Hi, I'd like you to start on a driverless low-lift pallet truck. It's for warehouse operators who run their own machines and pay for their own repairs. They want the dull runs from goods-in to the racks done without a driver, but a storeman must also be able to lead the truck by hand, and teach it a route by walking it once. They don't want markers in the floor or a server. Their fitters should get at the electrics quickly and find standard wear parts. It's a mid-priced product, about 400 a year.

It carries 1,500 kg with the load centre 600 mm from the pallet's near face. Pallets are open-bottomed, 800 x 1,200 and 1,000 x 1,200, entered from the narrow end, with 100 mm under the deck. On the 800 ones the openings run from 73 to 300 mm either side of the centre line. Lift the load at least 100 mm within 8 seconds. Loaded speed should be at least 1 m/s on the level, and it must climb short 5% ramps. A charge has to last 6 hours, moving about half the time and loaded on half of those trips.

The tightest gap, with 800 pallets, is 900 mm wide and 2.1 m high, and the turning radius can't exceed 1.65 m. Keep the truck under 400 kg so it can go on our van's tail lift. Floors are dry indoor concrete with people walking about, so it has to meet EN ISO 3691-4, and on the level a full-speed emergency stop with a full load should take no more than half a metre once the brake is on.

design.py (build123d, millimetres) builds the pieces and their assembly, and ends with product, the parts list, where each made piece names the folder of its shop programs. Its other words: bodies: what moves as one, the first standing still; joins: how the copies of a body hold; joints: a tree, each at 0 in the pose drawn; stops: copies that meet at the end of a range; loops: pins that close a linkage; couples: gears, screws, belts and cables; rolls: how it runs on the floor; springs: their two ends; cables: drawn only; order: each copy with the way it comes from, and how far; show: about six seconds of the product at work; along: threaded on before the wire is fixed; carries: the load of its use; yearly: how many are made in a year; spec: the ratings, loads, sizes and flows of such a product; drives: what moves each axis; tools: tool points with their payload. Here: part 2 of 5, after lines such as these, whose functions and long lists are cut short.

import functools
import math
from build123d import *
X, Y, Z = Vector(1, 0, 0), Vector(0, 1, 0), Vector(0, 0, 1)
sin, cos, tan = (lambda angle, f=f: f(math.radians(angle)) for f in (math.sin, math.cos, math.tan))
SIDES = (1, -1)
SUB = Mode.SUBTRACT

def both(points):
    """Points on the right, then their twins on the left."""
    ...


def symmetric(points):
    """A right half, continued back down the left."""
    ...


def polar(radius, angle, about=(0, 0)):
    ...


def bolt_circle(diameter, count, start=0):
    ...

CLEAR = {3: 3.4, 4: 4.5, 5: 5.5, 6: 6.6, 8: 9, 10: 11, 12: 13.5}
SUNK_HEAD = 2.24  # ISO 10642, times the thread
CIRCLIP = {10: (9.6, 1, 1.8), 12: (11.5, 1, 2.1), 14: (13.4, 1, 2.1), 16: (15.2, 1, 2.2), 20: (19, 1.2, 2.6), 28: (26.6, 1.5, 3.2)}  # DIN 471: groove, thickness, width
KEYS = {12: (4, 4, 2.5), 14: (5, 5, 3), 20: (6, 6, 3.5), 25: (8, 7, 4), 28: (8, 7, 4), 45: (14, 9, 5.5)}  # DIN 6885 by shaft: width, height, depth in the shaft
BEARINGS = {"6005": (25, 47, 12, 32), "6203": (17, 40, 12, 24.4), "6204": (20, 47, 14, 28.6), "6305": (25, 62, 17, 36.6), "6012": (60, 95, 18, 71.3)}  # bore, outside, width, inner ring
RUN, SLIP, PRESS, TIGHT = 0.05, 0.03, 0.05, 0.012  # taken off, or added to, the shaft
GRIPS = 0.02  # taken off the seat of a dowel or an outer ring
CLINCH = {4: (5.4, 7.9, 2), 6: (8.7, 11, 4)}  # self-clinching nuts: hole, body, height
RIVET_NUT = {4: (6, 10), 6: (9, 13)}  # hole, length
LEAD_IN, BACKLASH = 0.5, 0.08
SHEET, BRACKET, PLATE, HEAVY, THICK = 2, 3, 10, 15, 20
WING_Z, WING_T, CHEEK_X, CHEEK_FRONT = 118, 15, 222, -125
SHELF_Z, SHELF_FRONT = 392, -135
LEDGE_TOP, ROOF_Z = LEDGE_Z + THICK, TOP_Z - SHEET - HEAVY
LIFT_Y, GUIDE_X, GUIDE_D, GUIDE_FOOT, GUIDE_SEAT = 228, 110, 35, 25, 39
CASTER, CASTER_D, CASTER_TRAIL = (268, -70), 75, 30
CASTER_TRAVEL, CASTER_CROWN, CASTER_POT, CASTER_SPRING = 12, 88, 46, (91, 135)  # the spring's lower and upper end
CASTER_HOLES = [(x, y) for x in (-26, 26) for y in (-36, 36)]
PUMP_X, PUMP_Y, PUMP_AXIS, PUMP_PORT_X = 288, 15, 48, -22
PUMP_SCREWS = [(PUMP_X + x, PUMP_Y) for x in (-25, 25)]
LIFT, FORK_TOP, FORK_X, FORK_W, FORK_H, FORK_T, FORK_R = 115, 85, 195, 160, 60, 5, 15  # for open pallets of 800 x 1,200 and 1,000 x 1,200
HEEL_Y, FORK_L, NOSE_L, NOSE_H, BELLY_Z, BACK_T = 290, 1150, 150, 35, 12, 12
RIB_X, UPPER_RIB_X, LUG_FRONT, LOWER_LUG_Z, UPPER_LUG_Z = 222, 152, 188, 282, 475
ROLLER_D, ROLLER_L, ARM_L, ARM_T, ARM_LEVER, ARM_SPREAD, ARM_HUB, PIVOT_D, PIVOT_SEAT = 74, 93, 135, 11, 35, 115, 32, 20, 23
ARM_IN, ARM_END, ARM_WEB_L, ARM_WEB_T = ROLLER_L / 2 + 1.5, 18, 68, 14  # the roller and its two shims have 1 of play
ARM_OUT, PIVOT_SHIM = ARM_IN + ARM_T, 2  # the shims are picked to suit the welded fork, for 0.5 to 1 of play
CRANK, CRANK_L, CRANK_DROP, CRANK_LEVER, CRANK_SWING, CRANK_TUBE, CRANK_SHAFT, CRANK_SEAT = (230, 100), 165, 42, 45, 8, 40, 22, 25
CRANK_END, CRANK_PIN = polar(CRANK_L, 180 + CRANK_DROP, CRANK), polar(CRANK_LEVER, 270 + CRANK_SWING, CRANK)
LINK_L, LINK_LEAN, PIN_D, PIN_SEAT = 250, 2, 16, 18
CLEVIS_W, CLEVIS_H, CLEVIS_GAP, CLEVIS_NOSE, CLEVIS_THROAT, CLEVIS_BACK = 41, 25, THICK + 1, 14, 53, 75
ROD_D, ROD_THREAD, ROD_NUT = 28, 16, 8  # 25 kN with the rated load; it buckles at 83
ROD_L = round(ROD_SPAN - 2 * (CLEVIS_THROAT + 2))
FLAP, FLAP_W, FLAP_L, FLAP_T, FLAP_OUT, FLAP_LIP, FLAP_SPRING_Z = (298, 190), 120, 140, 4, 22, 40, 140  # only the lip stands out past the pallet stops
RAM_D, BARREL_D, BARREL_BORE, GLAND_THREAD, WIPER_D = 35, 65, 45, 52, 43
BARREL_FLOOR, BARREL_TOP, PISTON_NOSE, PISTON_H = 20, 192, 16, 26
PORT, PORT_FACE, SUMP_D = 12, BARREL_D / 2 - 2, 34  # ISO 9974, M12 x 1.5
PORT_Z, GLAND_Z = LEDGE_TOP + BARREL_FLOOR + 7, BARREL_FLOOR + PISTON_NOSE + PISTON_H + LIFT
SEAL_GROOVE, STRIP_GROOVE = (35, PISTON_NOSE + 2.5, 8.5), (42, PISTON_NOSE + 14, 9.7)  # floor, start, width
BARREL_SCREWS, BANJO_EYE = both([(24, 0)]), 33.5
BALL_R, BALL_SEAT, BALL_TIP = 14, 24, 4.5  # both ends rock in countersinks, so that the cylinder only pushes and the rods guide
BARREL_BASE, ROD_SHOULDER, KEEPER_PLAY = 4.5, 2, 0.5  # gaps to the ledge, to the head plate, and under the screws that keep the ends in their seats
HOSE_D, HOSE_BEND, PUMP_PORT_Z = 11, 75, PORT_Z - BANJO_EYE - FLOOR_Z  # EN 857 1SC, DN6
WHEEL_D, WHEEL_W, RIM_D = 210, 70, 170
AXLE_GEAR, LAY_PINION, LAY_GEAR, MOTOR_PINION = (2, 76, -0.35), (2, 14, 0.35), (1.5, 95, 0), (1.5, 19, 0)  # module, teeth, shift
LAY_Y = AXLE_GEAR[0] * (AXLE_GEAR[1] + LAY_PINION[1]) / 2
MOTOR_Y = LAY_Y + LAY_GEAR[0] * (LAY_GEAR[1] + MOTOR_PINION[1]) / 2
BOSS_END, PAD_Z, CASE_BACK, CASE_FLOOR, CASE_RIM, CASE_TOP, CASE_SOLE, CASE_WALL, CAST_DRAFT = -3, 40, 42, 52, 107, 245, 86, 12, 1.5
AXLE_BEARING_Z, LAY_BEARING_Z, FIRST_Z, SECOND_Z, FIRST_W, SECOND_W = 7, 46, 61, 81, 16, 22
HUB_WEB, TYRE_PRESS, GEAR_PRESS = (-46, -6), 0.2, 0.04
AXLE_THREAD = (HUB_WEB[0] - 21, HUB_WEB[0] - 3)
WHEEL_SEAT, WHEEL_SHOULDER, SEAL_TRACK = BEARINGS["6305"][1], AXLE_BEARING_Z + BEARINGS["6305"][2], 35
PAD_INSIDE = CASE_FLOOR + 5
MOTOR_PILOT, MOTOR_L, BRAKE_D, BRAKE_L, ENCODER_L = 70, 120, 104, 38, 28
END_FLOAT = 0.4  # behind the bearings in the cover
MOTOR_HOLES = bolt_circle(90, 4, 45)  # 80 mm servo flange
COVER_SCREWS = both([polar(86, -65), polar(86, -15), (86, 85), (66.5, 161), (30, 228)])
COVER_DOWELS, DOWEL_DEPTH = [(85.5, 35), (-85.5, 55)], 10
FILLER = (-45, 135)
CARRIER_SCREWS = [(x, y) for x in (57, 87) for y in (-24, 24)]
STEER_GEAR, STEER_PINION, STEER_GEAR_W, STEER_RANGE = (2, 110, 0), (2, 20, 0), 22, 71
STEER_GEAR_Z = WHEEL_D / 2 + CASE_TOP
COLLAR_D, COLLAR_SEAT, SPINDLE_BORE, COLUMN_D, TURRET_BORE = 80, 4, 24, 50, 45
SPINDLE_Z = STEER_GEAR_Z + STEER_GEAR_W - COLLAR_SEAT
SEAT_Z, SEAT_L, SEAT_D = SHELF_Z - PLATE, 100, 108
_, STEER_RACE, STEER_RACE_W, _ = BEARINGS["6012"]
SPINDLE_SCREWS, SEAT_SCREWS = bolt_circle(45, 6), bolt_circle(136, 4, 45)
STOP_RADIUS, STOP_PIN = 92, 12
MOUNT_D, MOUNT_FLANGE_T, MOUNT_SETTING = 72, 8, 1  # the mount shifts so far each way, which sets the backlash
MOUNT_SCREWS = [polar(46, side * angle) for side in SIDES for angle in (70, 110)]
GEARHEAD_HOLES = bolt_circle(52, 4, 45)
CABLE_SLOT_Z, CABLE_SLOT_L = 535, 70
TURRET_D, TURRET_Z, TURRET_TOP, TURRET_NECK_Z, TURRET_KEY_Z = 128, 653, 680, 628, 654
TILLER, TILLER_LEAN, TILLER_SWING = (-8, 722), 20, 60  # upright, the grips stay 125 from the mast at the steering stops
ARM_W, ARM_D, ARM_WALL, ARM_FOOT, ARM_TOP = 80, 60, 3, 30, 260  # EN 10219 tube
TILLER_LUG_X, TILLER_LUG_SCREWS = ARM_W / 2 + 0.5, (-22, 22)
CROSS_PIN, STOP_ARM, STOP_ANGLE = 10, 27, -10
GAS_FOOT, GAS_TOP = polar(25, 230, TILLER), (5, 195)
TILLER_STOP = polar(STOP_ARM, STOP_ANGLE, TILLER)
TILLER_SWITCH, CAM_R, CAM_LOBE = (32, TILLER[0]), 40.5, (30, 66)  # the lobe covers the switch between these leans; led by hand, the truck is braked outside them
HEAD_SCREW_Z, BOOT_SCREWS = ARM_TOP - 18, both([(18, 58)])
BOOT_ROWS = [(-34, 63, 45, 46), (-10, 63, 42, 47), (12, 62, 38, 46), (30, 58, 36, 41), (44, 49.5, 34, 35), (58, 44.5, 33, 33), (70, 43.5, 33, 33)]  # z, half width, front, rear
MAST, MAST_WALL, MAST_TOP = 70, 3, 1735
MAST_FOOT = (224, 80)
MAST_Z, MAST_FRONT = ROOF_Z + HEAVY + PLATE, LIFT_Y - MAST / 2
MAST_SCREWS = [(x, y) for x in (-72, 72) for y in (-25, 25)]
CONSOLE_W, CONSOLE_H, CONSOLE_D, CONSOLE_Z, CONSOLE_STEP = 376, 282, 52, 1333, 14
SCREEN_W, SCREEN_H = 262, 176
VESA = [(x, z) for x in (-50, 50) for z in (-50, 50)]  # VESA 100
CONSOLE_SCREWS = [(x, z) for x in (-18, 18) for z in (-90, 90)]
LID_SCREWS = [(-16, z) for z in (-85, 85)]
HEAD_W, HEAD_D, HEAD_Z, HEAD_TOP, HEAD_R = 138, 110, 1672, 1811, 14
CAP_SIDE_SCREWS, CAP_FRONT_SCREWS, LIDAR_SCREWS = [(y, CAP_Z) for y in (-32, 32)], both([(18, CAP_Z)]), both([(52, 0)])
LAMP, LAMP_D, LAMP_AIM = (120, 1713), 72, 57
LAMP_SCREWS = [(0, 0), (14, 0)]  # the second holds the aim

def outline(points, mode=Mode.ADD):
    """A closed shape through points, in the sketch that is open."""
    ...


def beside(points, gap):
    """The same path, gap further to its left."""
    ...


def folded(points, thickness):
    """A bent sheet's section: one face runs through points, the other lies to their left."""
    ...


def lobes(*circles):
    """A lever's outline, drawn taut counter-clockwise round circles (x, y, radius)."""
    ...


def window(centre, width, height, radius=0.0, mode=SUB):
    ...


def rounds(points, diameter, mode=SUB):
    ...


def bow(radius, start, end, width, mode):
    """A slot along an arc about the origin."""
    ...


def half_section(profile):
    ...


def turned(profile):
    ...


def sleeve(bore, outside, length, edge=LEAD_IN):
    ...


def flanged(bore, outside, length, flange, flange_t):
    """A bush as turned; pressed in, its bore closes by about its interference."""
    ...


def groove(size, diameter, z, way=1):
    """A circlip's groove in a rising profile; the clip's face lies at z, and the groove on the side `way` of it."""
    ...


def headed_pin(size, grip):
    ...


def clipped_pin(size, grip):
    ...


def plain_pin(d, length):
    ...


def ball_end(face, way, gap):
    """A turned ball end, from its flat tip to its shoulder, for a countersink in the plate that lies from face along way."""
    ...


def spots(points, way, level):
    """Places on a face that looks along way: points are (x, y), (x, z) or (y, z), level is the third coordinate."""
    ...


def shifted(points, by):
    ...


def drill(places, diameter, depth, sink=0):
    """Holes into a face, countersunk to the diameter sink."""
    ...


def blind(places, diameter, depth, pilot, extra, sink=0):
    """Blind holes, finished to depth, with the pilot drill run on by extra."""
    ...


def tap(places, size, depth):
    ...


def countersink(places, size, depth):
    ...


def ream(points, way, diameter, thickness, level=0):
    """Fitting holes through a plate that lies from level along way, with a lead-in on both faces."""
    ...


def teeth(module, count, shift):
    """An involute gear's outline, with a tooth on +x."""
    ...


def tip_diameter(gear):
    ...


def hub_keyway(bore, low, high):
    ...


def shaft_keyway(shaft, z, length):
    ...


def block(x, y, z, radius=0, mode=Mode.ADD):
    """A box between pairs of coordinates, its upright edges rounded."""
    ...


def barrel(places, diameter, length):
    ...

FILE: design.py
def make_flap():
    face, heel = HEEL_Y + FLAP_OUT - FLAP[0], HEEL_Y - FLAP[0]
    with BuildPart() as p:
        with BuildSketch(Plane.XY.offset(-24)):  # ears
            folded([(FLAP_W / 2, heel), (FLAP_W / 2, face, 2 * FLAP_T), (-FLAP_W / 2, face, 2 * FLAP_T), (-FLAP_W / 2, heel)], FLAP_T)
        extrude(amount=44)
        with BuildSketch(Plane.YZ):  # only the ears' tails touch the back plate, and stop the swing outward
            outline([(heel, 16), (heel - 1, 16), (heel - 1, -25), (heel + 4, -25), (heel + 1, 0)])
        extrude(amount=FLAP_W / 2, both=True, mode=SUB)
        with BuildSketch(Plane.YZ):  # tongue, with the lip that the pallet's middle block pushes
            folded([(face - FLAP_T, -24), (face - FLAP_T, -FLAP_L, 2 * FLAP_T), (heel + FLAP_LIP, -FLAP_L)], FLAP_T)
        extrude(amount=FLAP_W / 2 - 10, both=True)
        drill(spots([(0, 0)], X, FLAP_W / 2), 6.3, FLAP_W)
        drill(spots([(0, FLAP_SPRING_Z - FLAP[1])], Y, face), 4, FLAP_T)
    return p.part


FLAP_SPRING_L = FLAP_OUT - FLAP_T + 4


def make_flap_spring():
    return turned([(8.4, 0), (10, 0), (10, FLAP_SPRING_L), (8.4, FLAP_SPRING_L)])


# ================================================================ lift linkage
CRANK_HALF = RIB_X - 0.5
CRANK_TUBE_PROFILE = [(CRANK_SEAT - 1, -CRANK_HALF), (CRANK_TUBE, -CRANK_HALF, 1), (CRANK_TUBE, CRANK_HALF, 1), (CRANK_SEAT - 1, CRANK_HALF)]
CRANK_SHAFT_PROFILE = plain_pin(CRANK_SHAFT - RUN, 2 * (RIB_X + HEAVY))
CRANK_BUSH_L = 30
LINK_PIN = headed_pin(PIN_D, CLEVIS_W)
ROLLER_AXLE = plain_pin(PIVOT_D - 0.04, 2 * ARM_OUT)
PIVOT_PIN = plain_pin(PIVOT_D - RUN, FORK_W)
SPRING_PIN_X, SPRING_PIN_L = 36, 32
ROD_END = round(CLEVIS_BACK - CLEVIS_THROAT - 2 + ROD_NUT + 8)
PUSH_ROD = [(0, 0), (ROD_THREAD, 0, 1.2), (ROD_THREAD, ROD_END - 4), (13.6, ROD_END - 4), (13.6, ROD_END), (ROD_D, ROD_END, 1),
            (ROD_D, ROD_L - ROD_END, 1), (13.6, ROD_L - ROD_END), (13.6, ROD_L - ROD_END + 4), (ROD_THREAD, ROD_L - ROD_END + 4), (ROD_THREAD, ROD_L, 1.2), (0, ROD_L)]


def make_crank_tube():
    with BuildPart() as p:
        revolve(half_section(CRANK_TUBE_PROFILE), Axis.Z)
        for side in SIDES:
            drill(spots([(0, 0)], Z * side, side * CRANK_HALF), CRANK_SEAT, CRANK_BUSH_L + 2, CRANK_SEAT + 2 * LEAD_IN)
    return p.part


def make_crank_plate():
    end, pin = shifted([CRANK_END, CRANK_PIN], (-CRANK[0], -CRANK[1]))
    with BuildPart() as p:
        with BuildSketch(Plane.YZ):
            lobes((0, 0, 30.5), (*end, 17), (*pin, 15))
            Circle(CRANK_TUBE / 2 + 0.15, mode=SUB)
        extrude(amount=THICK)
        ream([end, pin], X, PIN_SEAT, THICK)
    return p.part


def make_crank_shaft():
    return turned(CRANK_SHAFT_PROFILE)


def make_link():
    with BuildPart() as p:
        with BuildSketch(Plane.YZ):
            SlotCenterPoint((0, LINK_L / 2), (0, 0), 34)
        extrude(amount=PLATE)
        ream([(0, 0), (0, LINK_L)], X, PIN_D, PLATE)
    return p.part


def make_link_pin():
    return turned(LINK_PIN)


def make_push_rod():
    return turned(PUSH_ROD)


CLEVIS_PLAN = symmetric([(CLEVIS_GAP / 2, CLEVIS_THROAT, 6.5), (CLEVIS_GAP / 2, -CLEVIS_NOSE), (CLEVIS_W / 2, -CLEVIS_NOSE, 2), (CLEVIS_W / 2, CLEVIS_BACK, 5)])


def make_clevis():
    with BuildPart() as p:
        with BuildSketch():
            outline(CLEVIS_PLAN)
        extrude(amount=CLEVIS_H / 2, both=True)
        ream([(0, 0)], X, PIN_D, CLEVIS_W, -CLEVIS_W / 2)
        drill(spots([(0, 0)], Y, CLEVIS_BACK), ROD_THREAD, CLEVIS_BACK - CLEVIS_THROAT + 5)
    return p.part


ARM_EYE = polar(ARM_LEVER, ARM_SPREAD)


@functools.cache
def arm_casting():
    """Hub and web between two cheeks, and a middle rib that rises to the push rod's eye; y runs from the pivot to the axle."""
    cheek, web_end, eye = ARM_HUB / 2 + 3, ARM_WEB_T / 2 + 3, 15.5
    with BuildPart() as p:
        with BuildSketch(Plane.YZ):
            lobes((0, 0, ARM_HUB / 2), (ARM_WEB_L, 0, ARM_WEB_T / 2))
        extrude(amount=ARM_IN, both=True)
        with BuildSketch(Plane.YZ.offset(ARM_IN), Plane.YZ.offset(-ARM_OUT)):
            lobes((0, 0, cheek), (ARM_L, 0, ARM_END))
        extrude(amount=ARM_T)
        with BuildSketch(Plane.YZ):
            lobes((0, 0, cheek), (ARM_WEB_L, 0, web_end), (*ARM_EYE, eye), (ARM_EYE[0] - eye + web_end, 0, web_end))
        extrude(amount=THICK / 2, both=True)
        fillet([edge for face in p.faces().filter_by(Plane.YZ) for wire in face.inner_wires() for edge in wire.edges()], 2.5)
    return p.part


def make_roller_arm():
    with BuildPart() as p:
        add(arm_casting())
        ream([(0, 0)], X, PIVOT_D, 2 * ARM_OUT, -ARM_OUT)
        ream([(ARM_L, 0)], X, PIVOT_D, 2 * ARM_OUT, -ARM_OUT)
        ream([ARM_EYE], X, PIN_SEAT, THICK, -THICK / 2)
        drill(spots([(SPRING_PIN_X, 0)], Z, ARM_HUB / 2 + 0.5), 5, ARM_HUB + 1)
        drill(spots(both([(ARM_IN + ARM_T / 2, 0)]), Y, ARM_L + ARM_END), 6, ARM_END - 5)
    return p.part


def make_pivot_pin():
    with BuildPart() as p:
        revolve(half_section(PIVOT_PIN), Axis.Z)
        drill(spots([(0, SPRING_PIN_X)], X, PIVOT_D / 2), 5, PIVOT_D)
    return p.part


def make_roller_axle():
    return turned(ROLLER_AXLE)


# ================================================================ lift cylinder
BARREL = [(0, -BALL_TIP), *ball_end(0, -1, BARREL_BASE), (BARREL_D, BARREL_BASE, 1), (BARREL_D, BARREL_TOP, 1),
          (GLAND_THREAD, BARREL_TOP, LEAD_IN), (GLAND_THREAD, BARREL_TOP - 12), (GLAND_THREAD + 0.6, BARREL_TOP - 12),
          (GLAND_THREAD + 0.6, BARREL_TOP - 16), (BARREL_BORE, BARREL_TOP - 16, 1.5), (BARREL_BORE, BARREL_FLOOR + PISTON_NOSE - 1), (SUMP_D, BARREL_FLOOR + PISTON_NOSE - 1),
          (SUMP_D, BARREL_FLOOR), (0, BARREL_FLOOR)]
RAM_L, PISTON_D = UPPER_LUG_Z - LEDGE_TOP - BARREL_FLOOR, BARREL_BORE - 0.4
PISTON_ROD = [(0, 0), (SUMP_D - 6, 0, 1), (SUMP_D - 6, PISTON_NOSE), (PISTON_D, PISTON_NOSE, LEAD_IN),
              *(point for floor, z, width in (SEAL_GROOVE, STRIP_GROOVE) for point in ((PISTON_D, z), (floor, z), (floor, z + width), (PISTON_D, z + width))),
              (PISTON_D, PISTON_NOSE + PISTON_H, LEAD_IN), (RAM_D - RUN, PISTON_NOSE + PISTON_H), (RAM_D - RUN, RAM_L - ROD_SHOULDER, 1),
              *ball_end(RAM_L, 1, ROD_SHOULDER)[::-1], (0, RAM_L + BALL_TIP)]
GLAND = [(RAM_D, GLAND_Z - BARREL_TOP, LEAD_IN), (48, GLAND_Z - BARREL_TOP, LEAD_IN), (48, -13), (GLAND_THREAD, -13, 1.2), (GLAND_THREAD, -4), (GLAND_THREAD - 2.4, -4), (GLAND_THREAD - 2.4, 0),
         (BARREL_D, 0, LEAD_IN), (BARREL_D, 10, 1), (WIPER_D, 10, LEAD_IN), (WIPER_D, 5), (RAM_D, 5)]


def make_barrel():
    with BuildPart() as p:
        revolve(half_section(BARREL), Axis.Z)
        tap(spots(BARREL_SCREWS, -Z, BARREL_BASE), 6, 11)
        drill(spots([(0, PORT_Z - LEDGE_TOP)], -Y, -BARREL_D / 2), 22, BARREL_D / 2 - PORT_FACE)  # face for the fitting's seal
        drill(spots([(0, PORT_Z - LEDGE_TOP)], -Y, -PORT_FACE), PORT, 17)
        drill(spots([(0, BARREL_TOP - 14)], -Y, -BARREL_D / 2), 3, 8)  # vent of the rod side
    return p.part


def make_piston_rod():
    with BuildPart() as p:
        revolve(half_section(PISTON_ROD), Axis.Z)
        tap(spots([(0, 0)], Z, RAM_L + BALL_TIP), 8, 14)
    return p.part


def make_gland():
    with BuildPart() as p:
        revolve(half_section(GLAND), Axis.Z)
        drill(spots(both([(29, 0)]), Z, 10), 4, 10)  # pin spanner
    return p.part


# ================================================================ drive unit
CHAMBER = symmetric([(80, -80, 79), (80, 112, 60), (40, 213, 14)])


def case_outline(top=CASE_TOP):
    half = CHAMBER[0][0] + CASE_WALL
    return symmetric([(half, -CASE_SOLE, 70), (half, 114, 72), (half - (top - 114) * tan(19), top)])


@functools.cache
def case_casting(stock):
    """The housing as it is cast, with stock on the faces that are machined."""
    rim, step = CASE_RIM + stock, MOTOR_Y - 48
    with BuildPart() as chamber:
        with BuildSketch(Plane.XY.offset(rim)):
            outline(beside([CHAMBER[-1], *CHAMBER, CHAMBER[0]], -stock * tan(CAST_DRAFT))[1:-1])
        extrude(amount=CASE_FLOOR - 1 - rim, taper=CAST_DRAFT)
        with BuildSketch(Plane.YZ):  # the floor rises under the motor, and keeps its screw holes blind
            outline([(-100, 0), (CASE_TOP, 0), (CASE_TOP, PAD_INSIDE), (step + 4, PAD_INSIDE, 8), (step - 8, CASE_FLOOR, 8), (-100, CASE_FLOOR)])
        extrude(amount=100, both=True, mode=SUB)
        walls = chamber.faces().filter_by_position(Axis.Z, PAD_INSIDE + 1, rim - 1)
        fillet(walls.edges().filter_by_position(Axis.Z, 0, PAD_INSIDE + 1), 4)
    with BuildPart() as p:
        with BuildSketch(Plane.XY.offset(rim)):
            outline(beside([case_outline(CASE_TOP + 3)[-1], *case_outline(CASE_TOP + 3), case_outline(CASE_TOP + 3)[0]], -stock * tan(CAST_DRAFT))[1:-1])
        extrude(amount=CASE_BACK - rim, taper=CAST_DRAFT)
        fillet(p.edges().group_by(Axis.Z)[0], 3)
        add(chamber.part, mode=SUB)
        revolve(half_section([(0, BOSS_END - stock), (82 - stock / 8, BOSS_END - stock), (88, CASE_BACK, -5), (108, CASE_BACK), (108, CASE_BACK + 2), (0, CASE_BACK + 2)]), Axis.Z)
        with Locations((0, LAY_Y)):
            add(turned([(0, CASE_FLOOR - 2), (70, CASE_FLOOR - 2), (70, CASE_FLOOR), (58, CASE_FLOOR, -3), (57 - stock / 6, LAY_BEARING_Z + 12 + stock), (0, LAY_BEARING_Z + 12 + stock)]))
        with BuildSketch(Plane.XY.offset(CASE_BACK + 1)):
            window((0, MOTOR_Y), 90, 90, 12, Mode.ADD)
        extrude(amount=PAD_Z - stock - CASE_BACK - 1, taper=30)
        fillet([edge for edge in p.edges(Select.LAST).filter_by_position(Axis.Z, CASE_BACK, CASE_BACK) if math.dist(tuple(edge.center())[:2], (0, MOTOR_Y)) < 62], 2.5)
    return p.part


def make_gear_housing():
    bore, lay = WHEEL_SEAT, BEARINGS["6203"][1]
    with BuildPart() as p:
        add(case_casting(0))
        block((-100, 100), (CASE_TOP, CASE_TOP + 10), (0, CASE_RIM + 1), mode=SUB)
        revolve(half_section([(0, BOSS_END), (bore + 1, BOSS_END), (bore, BOSS_END + LEAD_IN), (bore, AXLE_BEARING_Z - 2.15), (bore + 3, AXLE_BEARING_Z - 2.15), (bore + 3, AXLE_BEARING_Z), (bore, AXLE_BEARING_Z),
                              (bore, WHEEL_SHOULDER), (bore - 8, WHEEL_SHOULDER), (bore - 8, CASE_FLOOR), (0, CASE_FLOOR)]), Axis.Z, mode=SUB)
        drill(spots([(0, LAY_Y)], Z, LAY_BEARING_Z + 12), lay, 12, lay + 2 * LEAD_IN)
        drill(spots([(0, LAY_Y)], Z, LAY_BEARING_Z), 32, 1)
        drill(spots([(0, MOTOR_Y)], -Z, PAD_Z), MOTOR_PILOT, PAD_INSIDE - PAD_Z + 1, MOTOR_PILOT + 2 * LEAD_IN)
        tap(spots(shifted(MOTOR_HOLES, (0, MOTOR_Y)), -Z, PAD_Z), 6, 10)
        tap(spots(COVER_SCREWS, Z, CASE_RIM), 6, 17)
        blind(spots(COVER_DOWELS, Z, CASE_RIM), 6 - TIGHT, DOWEL_DEPTH, 5.8, CASE_RIM - CASE_BACK)  # drilled through, for a drift
        tap(spots([(y, x) for x, y in CARRIER_SCREWS], Y, CASE_TOP), 10, 20)
        blind(spots([(0, STOP_RADIUS)], Y, CASE_TOP), STOP_PIN, 12, STOP_PIN - 0.2, 2)
    return p.part


COVER_SEATS = [((0, 0), BEARINGS["6005"][1], 39), ((0, LAY_Y), BEARINGS["6203"][1], 32)]  # centre, seat, relief
COVER_SEAT_DEPTH, COVER_TOP = BEARINGS["6203"][2] + END_FLOAT, CASE_TOP - 1


def make_gear_cover():
    with BuildPart() as p:
        with BuildSketch():
            outline(case_outline(COVER_TOP))
        extrude(amount=THICK)
        for centre, seat, relief in COVER_SEATS:
            drill(spots([centre], -Z, 0), seat, COVER_SEAT_DEPTH, seat + 2 * LEAD_IN)
            drill(spots([centre], -Z, COVER_SEAT_DEPTH), relief, 1)
        drill(spots(COVER_SCREWS, -Z, 0), CLEAR[6], THICK)
        drill(spots(COVER_DOWELS, -Z, 0), 6.02, THICK)
        drill(spots([FILLER], -Z, 0), 10, THICK)
    return p.part


AXLE_KEYS = [(25, sum(HUB_WEB) / 2, 36), (28, SECOND_Z + SECOND_W / 2, 20)]  # shaft, middle, length
LAY_KEY = (20, FIRST_Z + FIRST_W / 2, 14)
DRIVE_AXLE = [(0, AXLE_THREAD[0]), (20, AXLE_THREAD[0], 1.2), (20, AXLE_THREAD[1]), (17.6, AXLE_THREAD[1]), (17.6, HUB_WEB[0] + 1), (25 - SLIP, HUB_WEB[0] + 1, LEAD_IN), (25 - SLIP, AXLE_BEARING_Z - 3),
              (25 + TIGHT, AXLE_BEARING_Z - 1), (25 + TIGHT, WHEEL_SHOULDER), (32, WHEEL_SHOULDER, 0.3), (32, SECOND_Z, 0.3), (28 + GEAR_PRESS, SECOND_Z), *groove(28, 28 + GEAR_PRESS, SECOND_Z + SECOND_W),
              (28 + GEAR_PRESS, CASE_RIM, 0.3), (25 + TIGHT, CASE_RIM), (25 + TIGHT, CASE_RIM + 11.5, 0.8), (0, CASE_RIM + 11.5)]
LAY_TEETH = (SECOND_Z - 2, SECOND_Z + SECOND_W + 2)
LAYSHAFT = [(0, LAY_BEARING_Z + 0.5), (17 + TIGHT, LAY_BEARING_Z + 0.5, 0.8), (17 + TIGHT, LAY_BEARING_Z + 12), (20 + GEAR_PRESS, LAY_BEARING_Z + 12, 0.3), *groove(20, 20 + GEAR_PRESS, FIRST_Z, -1), (20 + GEAR_PRESS, FIRST_Z + FIRST_W), (23.5, FIRST_Z + FIRST_W),
            (23.5, LAY_TEETH[0]), (tip_diameter(LAY_PINION), LAY_TEETH[0]), (tip_diameter(LAY_PINION), LAY_TEETH[1]), (22, LAY_TEETH[1]), (22, CASE_RIM), (17 + TIGHT, CASE_RIM), (17 + TIGHT, CASE_RIM + 11.5, 0.8), (0, CASE_RIM + 11.5)]
SEAL_SLEEVE = sleeve(25, SEAL_TRACK, AXLE_BEARING_Z - HUB_WEB[1])
RIM_LIP = 3  # the tyre is pressed on against it
WHEEL_HUB = [(25, HUB_WEB[0], LEAD_IN), (56, HUB_WEB[0], 1), (56, -WHEEL_W / 2 - RIM_LIP, -3), (RIM_D + 6, -WHEEL_W / 2 - RIM_LIP, 1), (RIM_D + 6, -WHEEL_W / 2), (RIM_D + TYRE_PRESS, -WHEEL_W / 2),
             (RIM_D + TYRE_PRESS, WHEEL_W / 2, 1), (150, WHEEL_W / 2, 1), (150, HUB_WEB[1], -2), (25, HUB_WEB[1], LEAD_IN)]
SPUR_GEARS = {"Axle gear": (AXLE_GEAR, 28, SECOND_W), "Layshaft gear": (LAY_GEAR, 20, FIRST_W), "Motor pinion": (MOTOR_PINION, 12, FIRST_W + 2), "Steering pinion": (STEER_PINION, 14, STEER_GEAR_W + 4)}  # teeth, bore, width


def spur_gear(name):
    gear, bore, width = SPUR_GEARS[name]
    with BuildPart() as p:
        with BuildSketch():
            teeth(*gear)
        extrude(amount=width)
        ream([(0, 0)], Z, bore, width)
        hub_keyway(bore, 0, width)
    return p.part


def make_axle_gear():
    return spur_gear("Axle gear")


def make_layshaft_gear():
    return spur_gear("Layshaft gear")


def make_motor_pinion():
    return spur_gear("Motor pinion")


def make_steering_pinion():
    return spur_gear("Steering pinion")


def make_drive_axle():
    with BuildPart() as p:
        revolve(half_section(DRIVE_AXLE), Axis.Z)
        for key in AXLE_KEYS:
            shaft_keyway(*key)
    return p.part


def make_layshaft():
    with BuildPart() as p:
        revolve(half_section(LAYSHAFT), Axis.Z)
        block((-20, 20), (-20, 20), LAY_TEETH, mode=SUB)
        with BuildSketch(Plane.XY.offset(LAY_TEETH[0])):
            teeth(*LAY_PINION)
        extrude(amount=LAY_TEETH[1] - LAY_TEETH[0])
        shaft_keyway(*LAY_KEY)
    return p.part


def make_seal_sleeve():
    return turned(SEAL_SLEEVE)


def make_wheel_hub():
    with BuildPart() as p:
        revolve(half_section(WHEEL_HUB), Axis.Z)
        hub_keyway(25, *HUB_WEB)
    return p.part


# ================================================================ steering
STEER_GEAR_BLANK = [(SPINDLE_BORE, 0, LEAD_IN), (tip_diameter(STEER_GEAR), 0), (tip_diameter(STEER_GEAR), STEER_GEAR_W), (COLLAR_D, STEER_GEAR_W, LEAD_IN), (COLLAR_D, STEER_GEAR_W - COLLAR_SEAT), (SPINDLE_BORE, STEER_GEAR_W - COLLAR_SEAT)]
BEARING_SEAT = [(STEER_RACE - GRIPS, 0, LEAD_IN), (160, 0, 1), (160, PLATE, LEAD_IN), (SEAT_D, PLATE), (SEAT_D, SEAT_L, 1), (STEER_RACE - GRIPS, SEAT_L, LEAD_IN), (STEER_RACE - GRIPS, SEAT_L - STEER_RACE_W),
                (88, SEAT_L - STEER_RACE_W), (88, STEER_RACE_W + 1), (STEER_RACE - GRIPS, STEER_RACE_W + 1)]
STEER_BEARINGS_Z = (SEAT_Z + 1, SEAT_Z + SEAT_L - STEER_RACE_W)
MOUNT_H = PLATE + THICK + MOUNT_FLANGE_T
MOTOR_MOUNT = [(40.1, 0, LEAD_IN), (MOUNT_D, 0, 1), (MOUNT_D, MOUNT_H - MOUNT_FLANGE_T), (110, MOUNT_H - MOUNT_FLANGE_T, LEAD_IN), (110, MOUNT_H, 1), (62, MOUNT_H, 1), (62, PLATE), (40.1, PLATE, LEAD_IN)]
SPINDLE_NUT_Z = SEAT_Z + SEAT_L
BEARING_SPACER = sleeve(60.2, 68, STEER_BEARINGS_Z[1] - STEER_BEARINGS_Z[0] - STEER_RACE_W)
SPINDLE = [(d, z - SPINDLE_Z, *edge) for d, z, *edge in [
    (SPINDLE_BORE, SPINDLE_Z, LEAD_IN), (COLLAR_D - RUN, SPINDLE_Z, LEAD_IN), (COLLAR_D - RUN, SEAT_Z - 2, LEAD_IN), (68, SEAT_Z - 2), (68, STEER_BEARINGS_Z[0]), (60, STEER_BEARINGS_Z[0]),
    (60, SPINDLE_NUT_Z - 2), (56.8, SPINDLE_NUT_Z - 2), (56.8, SPINDLE_NUT_Z + 2), (60, SPINDLE_NUT_Z + 2), (60, SPINDLE_NUT_Z + 15, 1.5), (COLUMN_D, SPINDLE_NUT_Z + 15), (COLUMN_D, TURRET_NECK_Z, LEAD_IN),
    (TURRET_BORE - SLIP, TURRET_NECK_Z), (TURRET_BORE - SLIP, TURRET_TOP - 2, 1), (SPINDLE_BORE, TURRET_TOP - 2, 1)]]
TURRET_KEY = (TURRET_BORE, TURRET_KEY_Z - SPINDLE_Z, 36)
TURRET = [(d, z - TURRET_TOP, *edge) for d, z, *edge in [
    (TURRET_BORE, TURRET_NECK_Z, 1), (COLLAR_D, TURRET_NECK_Z, 1), (COLLAR_D, TURRET_Z), (TURRET_D, TURRET_Z, 1), (TURRET_D, TURRET_TOP, -8), (TURRET_BORE, TURRET_TOP, LEAD_IN)]]
TURRET_SCREWS = both([(TILLER_LUG_X + PLATE / 2, y) for y in TILLER_LUG_SCREWS])


def make_steering_gear():
    with BuildPart() as p:
        with BuildSketch():
            teeth(*STEER_GEAR)
        extrude(amount=STEER_GEAR_W)
        drill(spots([(0, 0)], Z, STEER_GEAR_W), COLLAR_D, COLLAR_SEAT, COLLAR_D + 2 * LEAD_IN)
        drill(spots([(0, 0)], -Z, 0), SPINDLE_BORE, STEER_GEAR_W, SPINDLE_BORE + 2 * LEAD_IN)
        countersink(spots(SPINDLE_SCREWS, -Z, 0), 8, STEER_GEAR_W)
        countersink(spots(CARRIER_SCREWS, Z, STEER_GEAR_W), 10, STEER_GEAR_W)
        ream([(STOP_RADIUS, 0)], Z, STOP_PIN - GRIPS, STEER_GEAR_W)
    return p.part


def make_spindle():
    """Its keyway and cable slot face +x as it is made, and the front in the truck."""
    with BuildPart() as p:
        revolve(half_section(SPINDLE), Axis.Z)
        shaft_keyway(*TURRET_KEY)
        with BuildSketch(Plane.YZ):
            with Locations((0, CABLE_SLOT_Z - SPINDLE_Z)):
                SlotOverall(CABLE_SLOT_L, 20, rotation=90)
        extrude(amount=COLUMN_D, mode=SUB)
        tap(spots([(-y, x) for x, y in SPINDLE_SCREWS], -Z, 0), 8, 19)
    return p.part


def make_bearing_seat():
    with BuildPart() as p:
        revolve(half_section(BEARING_SEAT), Axis.Z)
        drill(spots(SEAT_SCREWS, -Z, 0), 10, PLATE)
    return p.part


def make_bearing_spacer():
    return turned(BEARING_SPACER)


def make_motor_mount():
    """A cup that drops through the shelf with gear motor and pinion, and is set and screwed from above."""
    with BuildPart() as p:
        revolve(half_section(MOTOR_MOUNT), Axis.Z)
        drill(spots(MOUNT_SCREWS, Z, MOUNT_H), 8 + 2 * MOUNT_SETTING, MOUNT_FLANGE_T)
        drill(spots(GEARHEAD_HOLES, -Z, 0), CLEAR[5], PLATE)
    return p.part


def make_turret():
    """Its keyway faces +x as it is made, and the front in the truck."""
    with BuildPart() as p:
        revolve(half_section(TURRET), Axis.Z)
        hub_keyway(TURRET_BORE, TURRET_NECK_Z - TURRET_TOP, 0)
        countersink(spots([(-y, x) for x, y in TURRET_SCREWS], -Z, TURRET_Z - TURRET_TOP), 6, TURRET_TOP - TURRET_Z)
        drill(spots([(-TILLER_SWITCH[1], TILLER_SWITCH[0])], Z, 0), 8, TURRET_TOP - TURRET_NECK_Z)
        drill(spots([(0, TURRET_NECK_Z + 10 - TURRET_TOP)], -X, -COLLAR_D / 2), 8, 22)
    return p.part


# ================================================================ tiller
TILLER_GRIP = 2 * (TILLER_LUG_X + PLATE)
TILLER_PIN, TILLER_CROSS_PIN, GAS_PIN = clipped_pin(PIN_D, TILLER_GRIP), clipped_pin(CROSS_PIN, TILLER_GRIP), clipped_pin(CROSS_PIN, ARM_W)
TILLER_BUSH = flanged(PIN_D + PRESS, 20 + PRESS, PLATE, 26, 3)
GAS_EYE = 10
GAS_SPACER, GAS_FOOT_SPACER = (sleeve(CROSS_PIN + 0.2, 14, wall - GAS_EYE / 2 - 0.5, 0.3) for wall in (ARM_W / 2 - ARM_WALL, TILLER_LUG_X))
CHEEK_IN = ARM_W / 2 - ARM_WALL - PLATE


def make_tiller_lug():
    with BuildPart() as p:
        with BuildSketch(Plane.YZ):
            outline([(-30, TURRET_TOP), (30, TURRET_TOP), (32, TILLER[1] + 8, 10), (0, TILLER[1] + 20, 18), (-24, TILLER[1] + 18, 18), (-36, TILLER[1] - 20, 10)])
        extrude(amount=PLATE)
        ream([TILLER], X, PIN_D, PLATE)
        ream([GAS_FOOT, TILLER_STOP], X, CROSS_PIN, PLATE)
        tap(spots([(PLATE / 2, y) for y in TILLER_LUG_SCREWS], -Z, TURRET_TOP), 6, 11)
    return p.part


def make_tiller_tube():
    with BuildPart() as p:
        with BuildSketch(Plane.XY.offset(ARM_FOOT)):
            RectangleRounded(ARM_W, ARM_D, 2 * ARM_WALL)
            RectangleRounded(ARM_W - 2 * ARM_WALL, ARM_D - 2 * ARM_WALL, ARM_WALL, mode=SUB)
        extrude(amount=ARM_TOP - ARM_FOOT)
        drill(spots([GAS_TOP], X, ARM_W / 2), CROSS_PIN + 0.2, ARM_W)
        drill(spots([(y, HEAD_SCREW_Z) for y in (-12, 12)], X, ARM_W / 2), CLEAR[5], ARM_W)
        drill(spots(BOOT_SCREWS, Y, ARM_D / 2), RIVET_NUT[4][0], ARM_WALL)
    return p.part

def make_tiller_cheek():
    start, ease = STOP_ANGLE - TILLER_LEAN, 0.6
    with BuildPart() as p:
        with BuildSketch(Plane.YZ):
            Circle(CAM_R - 2.5)
            outline([(-22, 12), (-22, 40), (-45, 40), (-45, -10), polar(45, -145), polar(24, -145), polar(24, 180)], SUB)
            outline([(-22, 20), (22, 20), (22, 85, 4), (-22, 85, 4)])
            bow(CAM_R - 3.75, -90 - CAM_LOBE[0], -90 - CAM_LOBE[1], 7.5, Mode.ADD)  # cam of the tiller switch
            bow(25, 215, 150, 16, SUB)  # way of the gas spring's foot
            bow(STOP_ARM, start - ease, start - TILLER_SWING + ease, CROSS_PIN + 0.5, SUB)  # the stop pin's slot ends the swing both ways
        extrude(amount=PLATE)
        ream([(0, 0)], X, 20, PLATE)
    return p.part


def boot_body(wall):
    sections = []
    for z, half, front, rear in BOOT_ROWS:
        with BuildSketch(Plane.XY.offset(z)) as row:
            window((0, (rear - front) / 2), 2 * (half - wall), front + rear - 2 * wall, 9 + (half - BOOT_ROWS[-1][1]) * 0.4 - wall, Mode.ADD)
        sections.append(row.sketch)
    with BuildPart() as p:
        loft(sections)
    return p.part


def make_tiller_boot():
    with BuildPart() as p:
        add(boot_body(0))
        add(boot_body(2.7), mode=SUB)
        with BuildSketch(Plane.XZ):  # mouth that passes over the lugs as the tiller comes down
            window((0, -30), TILLER_GRIP + 10, 108, 8, Mode.ADD)
        extrude(amount=60, mode=SUB)
        with BuildSketch(Plane.YZ):  # the sides sweep past the turret
            outline([(-60, 24), (-60, -50), (10, -50), (10, -34), (-36, -34, 32), (-36, 24)])
        extrude(amount=70, both=True, mode=SUB)
        with BuildSketch(Plane.YZ):  # apron, which hides the pins and rolls in between the lugs
            bow(CAM_R - 0.85, 158, 196, 2.7, Mode.ADD)
            outline([(-35.8, 30), polar(CAM_R + 0.5, 158), polar(CAM_R - 2.2, 158), (-33.3, 26), (-33.3, 30)])
        extrude(amount=TILLER_LUG_X - 2, both=True)
        block((-30, 30), (ARM_D / 2, ARM_D / 2 + 4), (51, 65))  # pad under the screws
        drill(spots(BOOT_SCREWS, Y, ARM_D / 2 + 4), CLEAR[4], 5)
    return p.part


def make_tiller_pin():
    return turned(TILLER_PIN)


def make_tiller_cross_pin():
    return turned(TILLER_CROSS_PIN)


def make_gas_spring_pin():
    return turned(GAS_PIN)


def make_tiller_bush():
    return turned(TILLER_BUSH)


def make_gas_foot_spacer():
    return turned(GAS_FOOT_SPACER)


def make_gas_spring_spacer():
    return turned(GAS_SPACER)


# ================================================================ mast, console and sensor head
def make_mast():
    with BuildPart() as p:
        with BuildSketch(Plane.XY.offset(MAST_Z)):
            RectangleRounded(MAST, MAST, 2 * MAST_WALL)
            RectangleRounded(MAST - 2 * MAST_WALL, MAST - 2 * MAST_WALL, MAST_WALL, mode=SUB)
        extrude(amount=MAST_TOP - MAST_Z)
        drill(spots(shifted(CONSOLE_SCREWS, (0, CONSOLE_Z)), -Y, -MAST / 2), RIVET_NUT[6][0], MAST_WALL)
        drill(spots([(0, CONSOLE_Z), (0, LAMP[1])], -Y, -MAST / 2), 22, MAST_WALL)
    return p.part


def make_mast_foot():
    with BuildPart() as p:
        with BuildSketch():
            RectangleRounded(*MAST_FOOT, 8)
            rounds([(0, 0)], 50)
            rounds(MAST_SCREWS, CLEAR[10])
        extrude(amount=PLATE)
    return p.part


def make_mast_gusset():
    with BuildPart() as p:
        with BuildSketch(Plane.XZ):
            outline([(0, 0), (72, 0), (72, 5), (40, 26, 60), (0, 40)])
        extrude(amount=PLATE / 2, both=True)
    return p.part


def make_mast_cap():
    half, deep = HEAD_W / 2 - SHEET, HEAD_D / 2 - SHEET
    with BuildPart() as p:
        with BuildSketch():
            RectangleRounded(2 * half, 2 * deep, 4)
            rounds([(0, 0)], 24)
        extrude(amount=PLATE)
        for side in SIDES:
            tap(spots(shifted(CAP_SIDE_SCREWS, (0, -MAST_TOP)), X * side, side * half), 4, 9)
        tap(spots(shifted(CAP_FRONT_SCREWS, (0, -MAST_TOP)), -Y, -deep), 5, 9)
        drill(spots(LIDAR_SCREWS, Z, PLATE), 4, PLATE)
    return p.part


def head_half():
    """The front half of the sensor head's floor and end walls, which closes round the mast."""
    half, deep = HEAD_W / 2 - SHEET, HEAD_D / 2
    with BuildSketch(Plane.YZ) as section:
        folded([(-deep, HEAD_TOP), (-deep, HEAD_Z, 8), (0, HEAD_Z)], SHEET)
    extrude(section.sketch, half, both=True)
    with BuildSketch(Plane.XZ) as front:
        outline(symmetric([(half, HEAD_Z - 1), (half, HEAD_TOP - SHEET - 0.3, HEAD_R - SHEET)]))
    extrude(front.sketch, deep, both=True, mode=Mode.INTERSECT)
    block((-MAST / 2, MAST / 2), (-MAST / 2, MAST / 2), (HEAD_Z, HEAD_Z + SHEET), 5, SUB)


def make_head_front():
    with BuildPart() as p:
        head_half()
        drill(spots(CAP_FRONT_SCREWS, -Y, -HEAD_D / 2), CLEAR[5], SHEET)
        drill(spots([(0, LAMP[1])], -Y, -HEAD_D / 2), 16, SHEET)
    return p.part


def make_head_back():
    with BuildPart() as p:
        head_half()
    return p.part


def make_head_cover():
    half = HEAD_W / 2
    with BuildPart() as p:
        with BuildSketch(Plane.XZ):
            folded(symmetric([(half, HEAD_Z), (half, HEAD_TOP, HEAD_R)]), SHEET)
        extrude(amount=HEAD_D / 2, both=True)
        drill(spots([(0, 0)], Z, HEAD_TOP), 86, SHEET)
        drill(spots(CAP_SIDE_SCREWS, X, half), CLEAR[4], HEAD_W)
    return p.part


def make_lamp_bracket():
    half, back = LAMP_D / 2 + 2 + BRACKET, LIFT_Y - HEAD_D / 2 - LAMP[0]
    with BuildPart() as p:
        with BuildSketch(Plane.XY.offset(-14)):
            folded(symmetric([(half, -14), (half, back, 2 * BRACKET)]), BRACKET)
        extrude(amount=52)
        with BuildSketch(Plane.YZ):
            outline([(-14, -14, 11), (back + 1, -14), (back + 1, 38), (back - 18, 38), (-14, 10, 11)])
        extrude(amount=half, both=True, mode=Mode.INTERSECT)
        drill(spots(LAMP_SCREWS, X, half), CLEAR[6], 2 * half)
        drill(spots(shifted(CAP_FRONT_SCREWS, (0, -LAMP[1])), Y, back), CLEAR[5], BRACKET)
        drill(spots([(0, 0)], Y, back), 16, BRACKET)
    return p.part


CONSOLE_CORNER = [(CONSOLE_W / 2, CONSOLE_H / 2 - CONSOLE_STEP, 2 * SHEET), (CONSOLE_W / 2 - CONSOLE_STEP, CONSOLE_H / 2 - CONSOLE_STEP, SHEET), (CONSOLE_W / 2 - CONSOLE_STEP, CONSOLE_H / 2, 2 * SHEET)]


def make_console_face():
    with BuildPart() as p:
        with BuildSketch(Plane.XZ.offset(CONSOLE_D)):
            outline(symmetric([*((x, -z, radius) for x, z, radius in CONSOLE_CORNER[::-1]), *CONSOLE_CORNER]))
            RectangleRounded(SCREEN_W - 12, SCREEN_H - 12, 3, mode=SUB)
        extrude(amount=-SHEET)
    return p.part


def make_console_band():
    with BuildPart() as p:
        with BuildSketch(Plane.XZ):
            folded(symmetric([(CONSOLE_W / 2, 0), *CONSOLE_CORNER]), SHEET)
        extrude(amount=CONSOLE_D - SHEET)
        drill(spots(LID_SCREWS[1:], X, CONSOLE_W / 2), CLEAR[4], CONSOLE_W)
    return p.part


LID_HALF, LID_TOP = CONSOLE_W / 2 - SHEET, CONSOLE_H / 2 - SHEET - 0.5
LID_STEP = (LID_HALF - CONSOLE_STEP - 1, LID_TOP - CONSOLE_STEP - 2)  # the inner corner of its stepped corners


def make_console_back():
    with BuildPart() as p:
        with BuildSketch():
            folded(symmetric([(LID_HALF, -26), (LID_HALF, 0, 2 * SHEET)]), SHEET)
        extrude(amount=LID_STEP[1], both=True)
        block((-LID_STEP[0], LID_STEP[0]), (-SHEET, 0), (-LID_TOP, LID_TOP))
        drill(spots(VESA, Y, 0), CLEAR[4], SHEET)
        drill(spots(CONSOLE_SCREWS, Y, 0), CLEAR[6], SHEET)
        drill(spots([(0, 0)], Y, 0), 22, SHEET)
        drill(spots(LID_SCREWS, X, LID_HALF), CLINCH[4][0], 2 * LID_HALF)
    return p.part


# ================================================================ standard parts
def hexagon(across, low, high, mode=Mode.ADD):
    with BuildSketch(Plane.XY.offset(low)) as flats:
        RegularPolygon(across / 2, 6, major_radius=False)
    extrude(flats.sketch, high - low, mode=mode)


@functools.cache
def screw(standard, d, length):
    """Its origin lies in the face that bears on the work, or in the top face of a countersunk or set screw, and its shank points to -z."""
    tip = [(0, -length), (d, -length, min(0.12 * d, 0.6))]
    cap = {3: 5.5, 4: 7, 5: 8.5, 6: 10, 8: 13, 10: 16, 12: 18}[d]
    button = {4: 7.6, 5: 9.5, 6: 10.5}.get(d, 0)
    head, top, key = {"ISO4762": ([(d, 0), (cap, 0), (cap, d, 0.1 * d), (0, d)], d, 0.8 * d),
                      "ISO7380": ([(d, 0), (button, 0), (button, 0.08 * d), (0.9 * button, 0.24 * d), (0.45 * button + 0.5, 0.55 * d), (0, 0.55 * d)], 0.55 * d, 0.6 * d),
                      "ISO10642": ([(d, (1 - SUNK_HEAD) * d / 2), (SUNK_HEAD * d, 0), (0, 0)], 0, 0.62 * d),
                      "ISO4026": ([(d, 0), (0, 0)], 0, d / 2)}[standard]
    with BuildPart() as p:
        revolve(half_section(tip + head), Axis.Z)
        hexagon(key, top - 0.45 * d, top, SUB)
    return p.part


def nut(d, across, height):
    with BuildPart() as p:
        hexagon(across, 0, height)
        revolve(half_section([(d, 0), (across, 0), (across * 1.2, across * 0.08), (across * 1.2, height - across * 0.08), (across, height), (d, height)]), Axis.Z, mode=Mode.INTERSECT)
    return p.part


def ring(bore, outside, length):
    return turned([(bore, 0), (outside, 0), (outside, length), (bore, length)])


def wrapped_bush(bore, outside, length, flange):
    """ISO 3547, with a flange as thick as its wall, below z = 0; length includes the flange."""
    wall = (outside - bore) / 2
    return turned(flanged(bore, outside + PRESS, length - wall, flange, wall))


def dowel(d, length):
    return turned([(0, 0), (d, 0, d / 10), (d, length, d / 10), (0, length)])


def open_ring(bore, outside, thickness, eccentric=0):
    with BuildPart() as p:
        with BuildSketch():
            rounds([(eccentric, 0)], outside, Mode.ADD)
            Circle(bore / 2, mode=SUB)
            window((-outside / 2, 0), outside, bore / 8)
        extrude(amount=thickness)
    return p.part


def circlip(size):
    floor, thickness, width = CIRCLIP[size]
    return open_ring(floor, floor + 1.6 * width, thickness, 0.2 * width)


def inner_ring(name):
    bore, _, width, shoulder = BEARINGS[name]
    return ring(bore, shoulder, width)


def outer_ring(name):
    """With its balls, and its seals if it has any."""
    _, outside, width, shoulder = BEARINGS[name]
    land = outside - (shoulder - BEARINGS[name][0])
    return turned([(shoulder + 0.4, 0.4), (land, 0.4), (land, 0), (outside, 0, 0.3), (outside, width, 0.3), (land, width), (land, width - 0.4), (shoulder + 0.4, width - 0.4)])


def key(shaft, z, length):
    with BuildPart() as p:
        with BuildSketch(Plane.YZ.offset(shaft / 2 - KEYS[shaft][2])):
            with Locations((0, z)):
                SlotOverall(length, KEYS[shaft][0], rotation=90)
        extrude(amount=KEYS[shaft][1])
    return p.part


def lip_seal(bore, outside, height):
    return turned([(bore, 0), (outside, 0), (outside, height), (outside - 3, height), (outside - 3.5, 2.5), (bore + 3.5, 2.5), (bore + 3, height - 0.5), (bore, height - 0.5)])


def clinch_nut(d):
    hole, body, height = CLINCH[d]
    return turned([(d, -0.9), (hole, -0.9), (hole, 0), (body, 0), (body, height), (d, height)])


def rivet_nut(d):  # flush-headed; the bulge that it throws behind the wall is left off
    hole, length = RIVET_NUT[d]
    return turned([(d, -length), (hole, -length, 0.4), (hole, 0), (d, 0)])


def cable_tie(d):
    """A tie on its self-adhesive mount; the cable runs along y."""
    with BuildPart() as p:
        block((-6.5, 6.5), (-6.5, 6.5), (0, TIE_FOOT), 1)
        with Locations(*spots([(0, TIE_FOOT + d / 2 + 0.5)], Y, -1.5)):
            add(ring(d + 0.6, d + 2.6, 3))
    return p.part


def spindle_nut():
    with BuildPart() as p:
        revolve(half_section([(60, 0), (67, 0), (80, 3), (80, 11, 0.5), (60, 11)]), Axis.Z)
        with PolarLocations(40, 4):
            Box(6, 7, 30, mode=SUB)
    return p.part


# ================================================================ bought units
def traction_motor():
    with BuildPart() as p:
        block((-40, 40), (-40, 40), (-8, 0), 5)
        with BuildSketch(Plane.XY.offset(-MOTOR_L)):
            RectangleRounded(80, 80, 5)
            rounds(MOTOR_HOLES, 14)
            rounds(bolt_circle(106, 4, 45), 18)
        extrude(amount=MOTOR_L - 8)
        barrel([Pos()], MOTOR_PILOT - RUN, 3)
        block((-58, -40), (-12, 12), (-95, -70), 3)  # power socket
        drill(spots(MOTOR_HOLES, Z, 0), CLEAR[6], 8)
        drill(spots([(0, 0)], Z, 3), 15.2, MOTOR_L + 3)
        drill(spots([(0, 0)], Z, -14), 40, MOTOR_L - 34)
    return p.part


def keyed_shaft(profile, shaft, z, length):
    with BuildPart() as p:
        revolve(half_section(profile), Axis.Z)
        add(key(shaft, z, length))
    return p.part


def traction_rotor():
    seat, tail = FIRST_Z - 1 - PAD_Z, -MOTOR_L - BRAKE_L - 15
    end = seat + FIRST_W + 2
    return keyed_shaft([(0, tail), (15, tail), (15, 22 - MOTOR_L), (39, 22 - MOTOR_L), (39, -16), (15, -16), (15, seat), (12 - SLIP, seat), *groove(12, 12 - SLIP, end), (12 - SLIP, end + 3.5, 0.5), (0, end + 3.5)], 12, seat + 9, 14)


def brake():
    with BuildPart() as p:
        revolve(half_section([(15.2, 0), (BRAKE_D, 0, 1), (BRAKE_D, 24), (BRAKE_D - 4, 24), (BRAKE_D - 4, 28), (BRAKE_D, 28), (BRAKE_D, BRAKE_L, 1), (15.2, BRAKE_L)]), Axis.Z)
        drill(spots(MOTOR_HOLES, Z, BRAKE_L), 8, BRAKE_L)  # ways for the key of the motor's screws
    return p.part


def encoder():
    with BuildPart() as p:
        revolve(half_section([(0, 0), (56, 0, -4), (56, ENCODER_L), (15.2, ENCODER_L), (15.2, 12), (0, 12)]), Axis.Z)
        block((-42, -24), (-8, 8), (6, 22), 2)  # signal socket
    return p.part


def steering_motor():
    with BuildPart() as p:
        revolve(half_section([(0, -3), (40, -3), (40, 0), (60, 0, 0.5), (60, 70), (0, 70)]), Axis.Z)
        block((-30, 30), (-30, 30), (70, 92), 4)
        block((-30, 30), (-30, 30), (92, 165), 10)
        barrel([Pos(0, 0, 165)], 54, 22)
        block((-46, -30), (-9, 9), (128, 148), 2)  # power and encoder sockets
        block((-42, -24), (-7, 7), (168, 183), 2)
        drill(spots([(0, 0)], -Z, -3), 17.2, 33)
        drill(spots(GEARHEAD_HOLES, -Z, 0), 5, 12)
    return p.part


def steering_output():
    seat = STEER_GEAR_Z + STEER_GEAR_W + 2 - SHELF_Z
    end = seat - STEER_GEAR_W - 4
    return keyed_shaft([(0, end - 4), (14 - SLIP, end - 4, 0.5), *groove(14, 14 - SLIP, end, -1), (14 - SLIP, seat), (17, seat), (17, 29.5), (0, 29.5)], 14, seat - 13, 20)


def tyre():
    return turned([(RIM_D + 8, -WHEEL_W / 2), (WHEEL_D, -WHEEL_W / 2, -8), (WHEEL_D, WHEEL_W / 2, -8), (RIM_D + 8, WHEEL_W / 2)])


def load_roller():
    half, seat = ROLLER_L / 2, BEARINGS["6204"][1] - GRIPS
    return turned([(seat, -half, LEAD_IN), (ROLLER_D, -half, -4), (ROLLER_D, half, -4), (seat, half, LEAD_IN), (seat, half - 14), (41, half - 14), (41, 14 - half), (seat, 14 - half)])


def caster_plate():
    low, top = CASTER_CROWN + CASTER_TRAVEL, CASTER_SPRING[1]
    with BuildPart() as p:
        with BuildSketch(Plane.XY.offset(WING_Z)):
            RectangleRounded(72, 92, 8)
            Circle(CASTER_POT / 2 - 1, mode=SUB)
            rounds(CASTER_HOLES, CLEAR[8])
        extrude(amount=-4)
        revolve(half_section([(36.2, low), (CASTER_POT, low, 1), (CASTER_POT, top + 3, 2), (0, top + 3), (0, top), (40.2, top), (40.2, low + 3), (36.2, low + 3)]), Axis.Z)  # spring pot
    return p.part


def caster_plunger():
    lip, top = CASTER_CROWN + CASTER_TRAVEL + 3, CASTER_SPRING[1] - CASTER_TRAVEL - 0.5
    return turned([(12.2, CASTER_CROWN + 0.1), (36, CASTER_CROWN + 0.1), (36, lip), (40, lip), (40, top), (29, top), (29, CASTER_SPRING[0]), (12.2, CASTER_SPRING[0])])


def caster_fork():
    with BuildPart() as p:
        with BuildSketch(Plane.YZ):
            outline([(-26, 85), (CASTER_TRAIL - 8, CASTER_D / 2 - 12, 10), (CASTER_TRAIL + 14, CASTER_D / 2 - 12, 10), (30, 85)])
        extrude(amount=23, both=True)
        block((-19, 19), (-40, 60), (0, 81), mode=SUB)
        revolve(half_section([(0, 85), (54, 85), (54, CASTER_CROWN, 1), (12, CASTER_CROWN), (12, CASTER_SPRING[0] + 0.1), (18, CASTER_SPRING[0] + 0.1), (18, CASTER_SPRING[0] + 4), (0, CASTER_SPRING[0] + 4)]), Axis.Z)
        barrel(spots([(CASTER_TRAIL, CASTER_D / 2)], X, -25), 12, 50)
    return p.part


def caster_wheel():
    return turned([(12.1, -18.8), (24, -18.8), (24, -14), (56, -14), (56, -17.5), (CASTER_D, -17.5, -5), (CASTER_D, 17.5, -5), (56, 17.5), (56, 14), (24, 14), (24, 18.8), (12.1, 18.8)])


def power_pack():
    with BuildPart() as p:
        block((-45, 45), (-26, 26), (0, 2 * PUMP_AXIS), 3)  # valve block
        with Locations(*spots([(0, PUMP_AXIS)], -Y, -26)):  # motor
            add(turned([(0, 0), (82, 0), (82, 108), (76, 108), (76, 130, 6), (0, 130)]))
        with Locations(*spots([(0, PUMP_AXIS)], Y, 26)):  # tank
            add(turned([(0, 0), (88, 0), (88, 118, -12), (0, 118)]))
        barrel(spots([(0, 120)], Z, 2 * PUMP_AXIS - 8), 22, 22)  # breather
        barrel(spots([(22, 0)], Z, 2 * PUMP_AXIS), 32, 48)  # lowering valve's coil
        barrel(spots([(PUMP_PORT_X, 0)], Z, 2 * PUMP_AXIS), 24, PUMP_PORT_Z - 2 * PUMP_AXIS)  # flow valve, with the pressure port on top
        drill(spots([(PUMP_PORT_X, 0)], Z, PUMP_PORT_Z), PORT, 15)
        block((-22, 22), (-100, -55), (2 * PUMP_AXIS - 12, 2 * PUMP_AXIS + 30), 5)  # start relay
        drill(spots(shifted(PUMP_SCREWS, (-PUMP_X, -PUMP_Y)), -Z, 0), 8, 18)
    return p.part
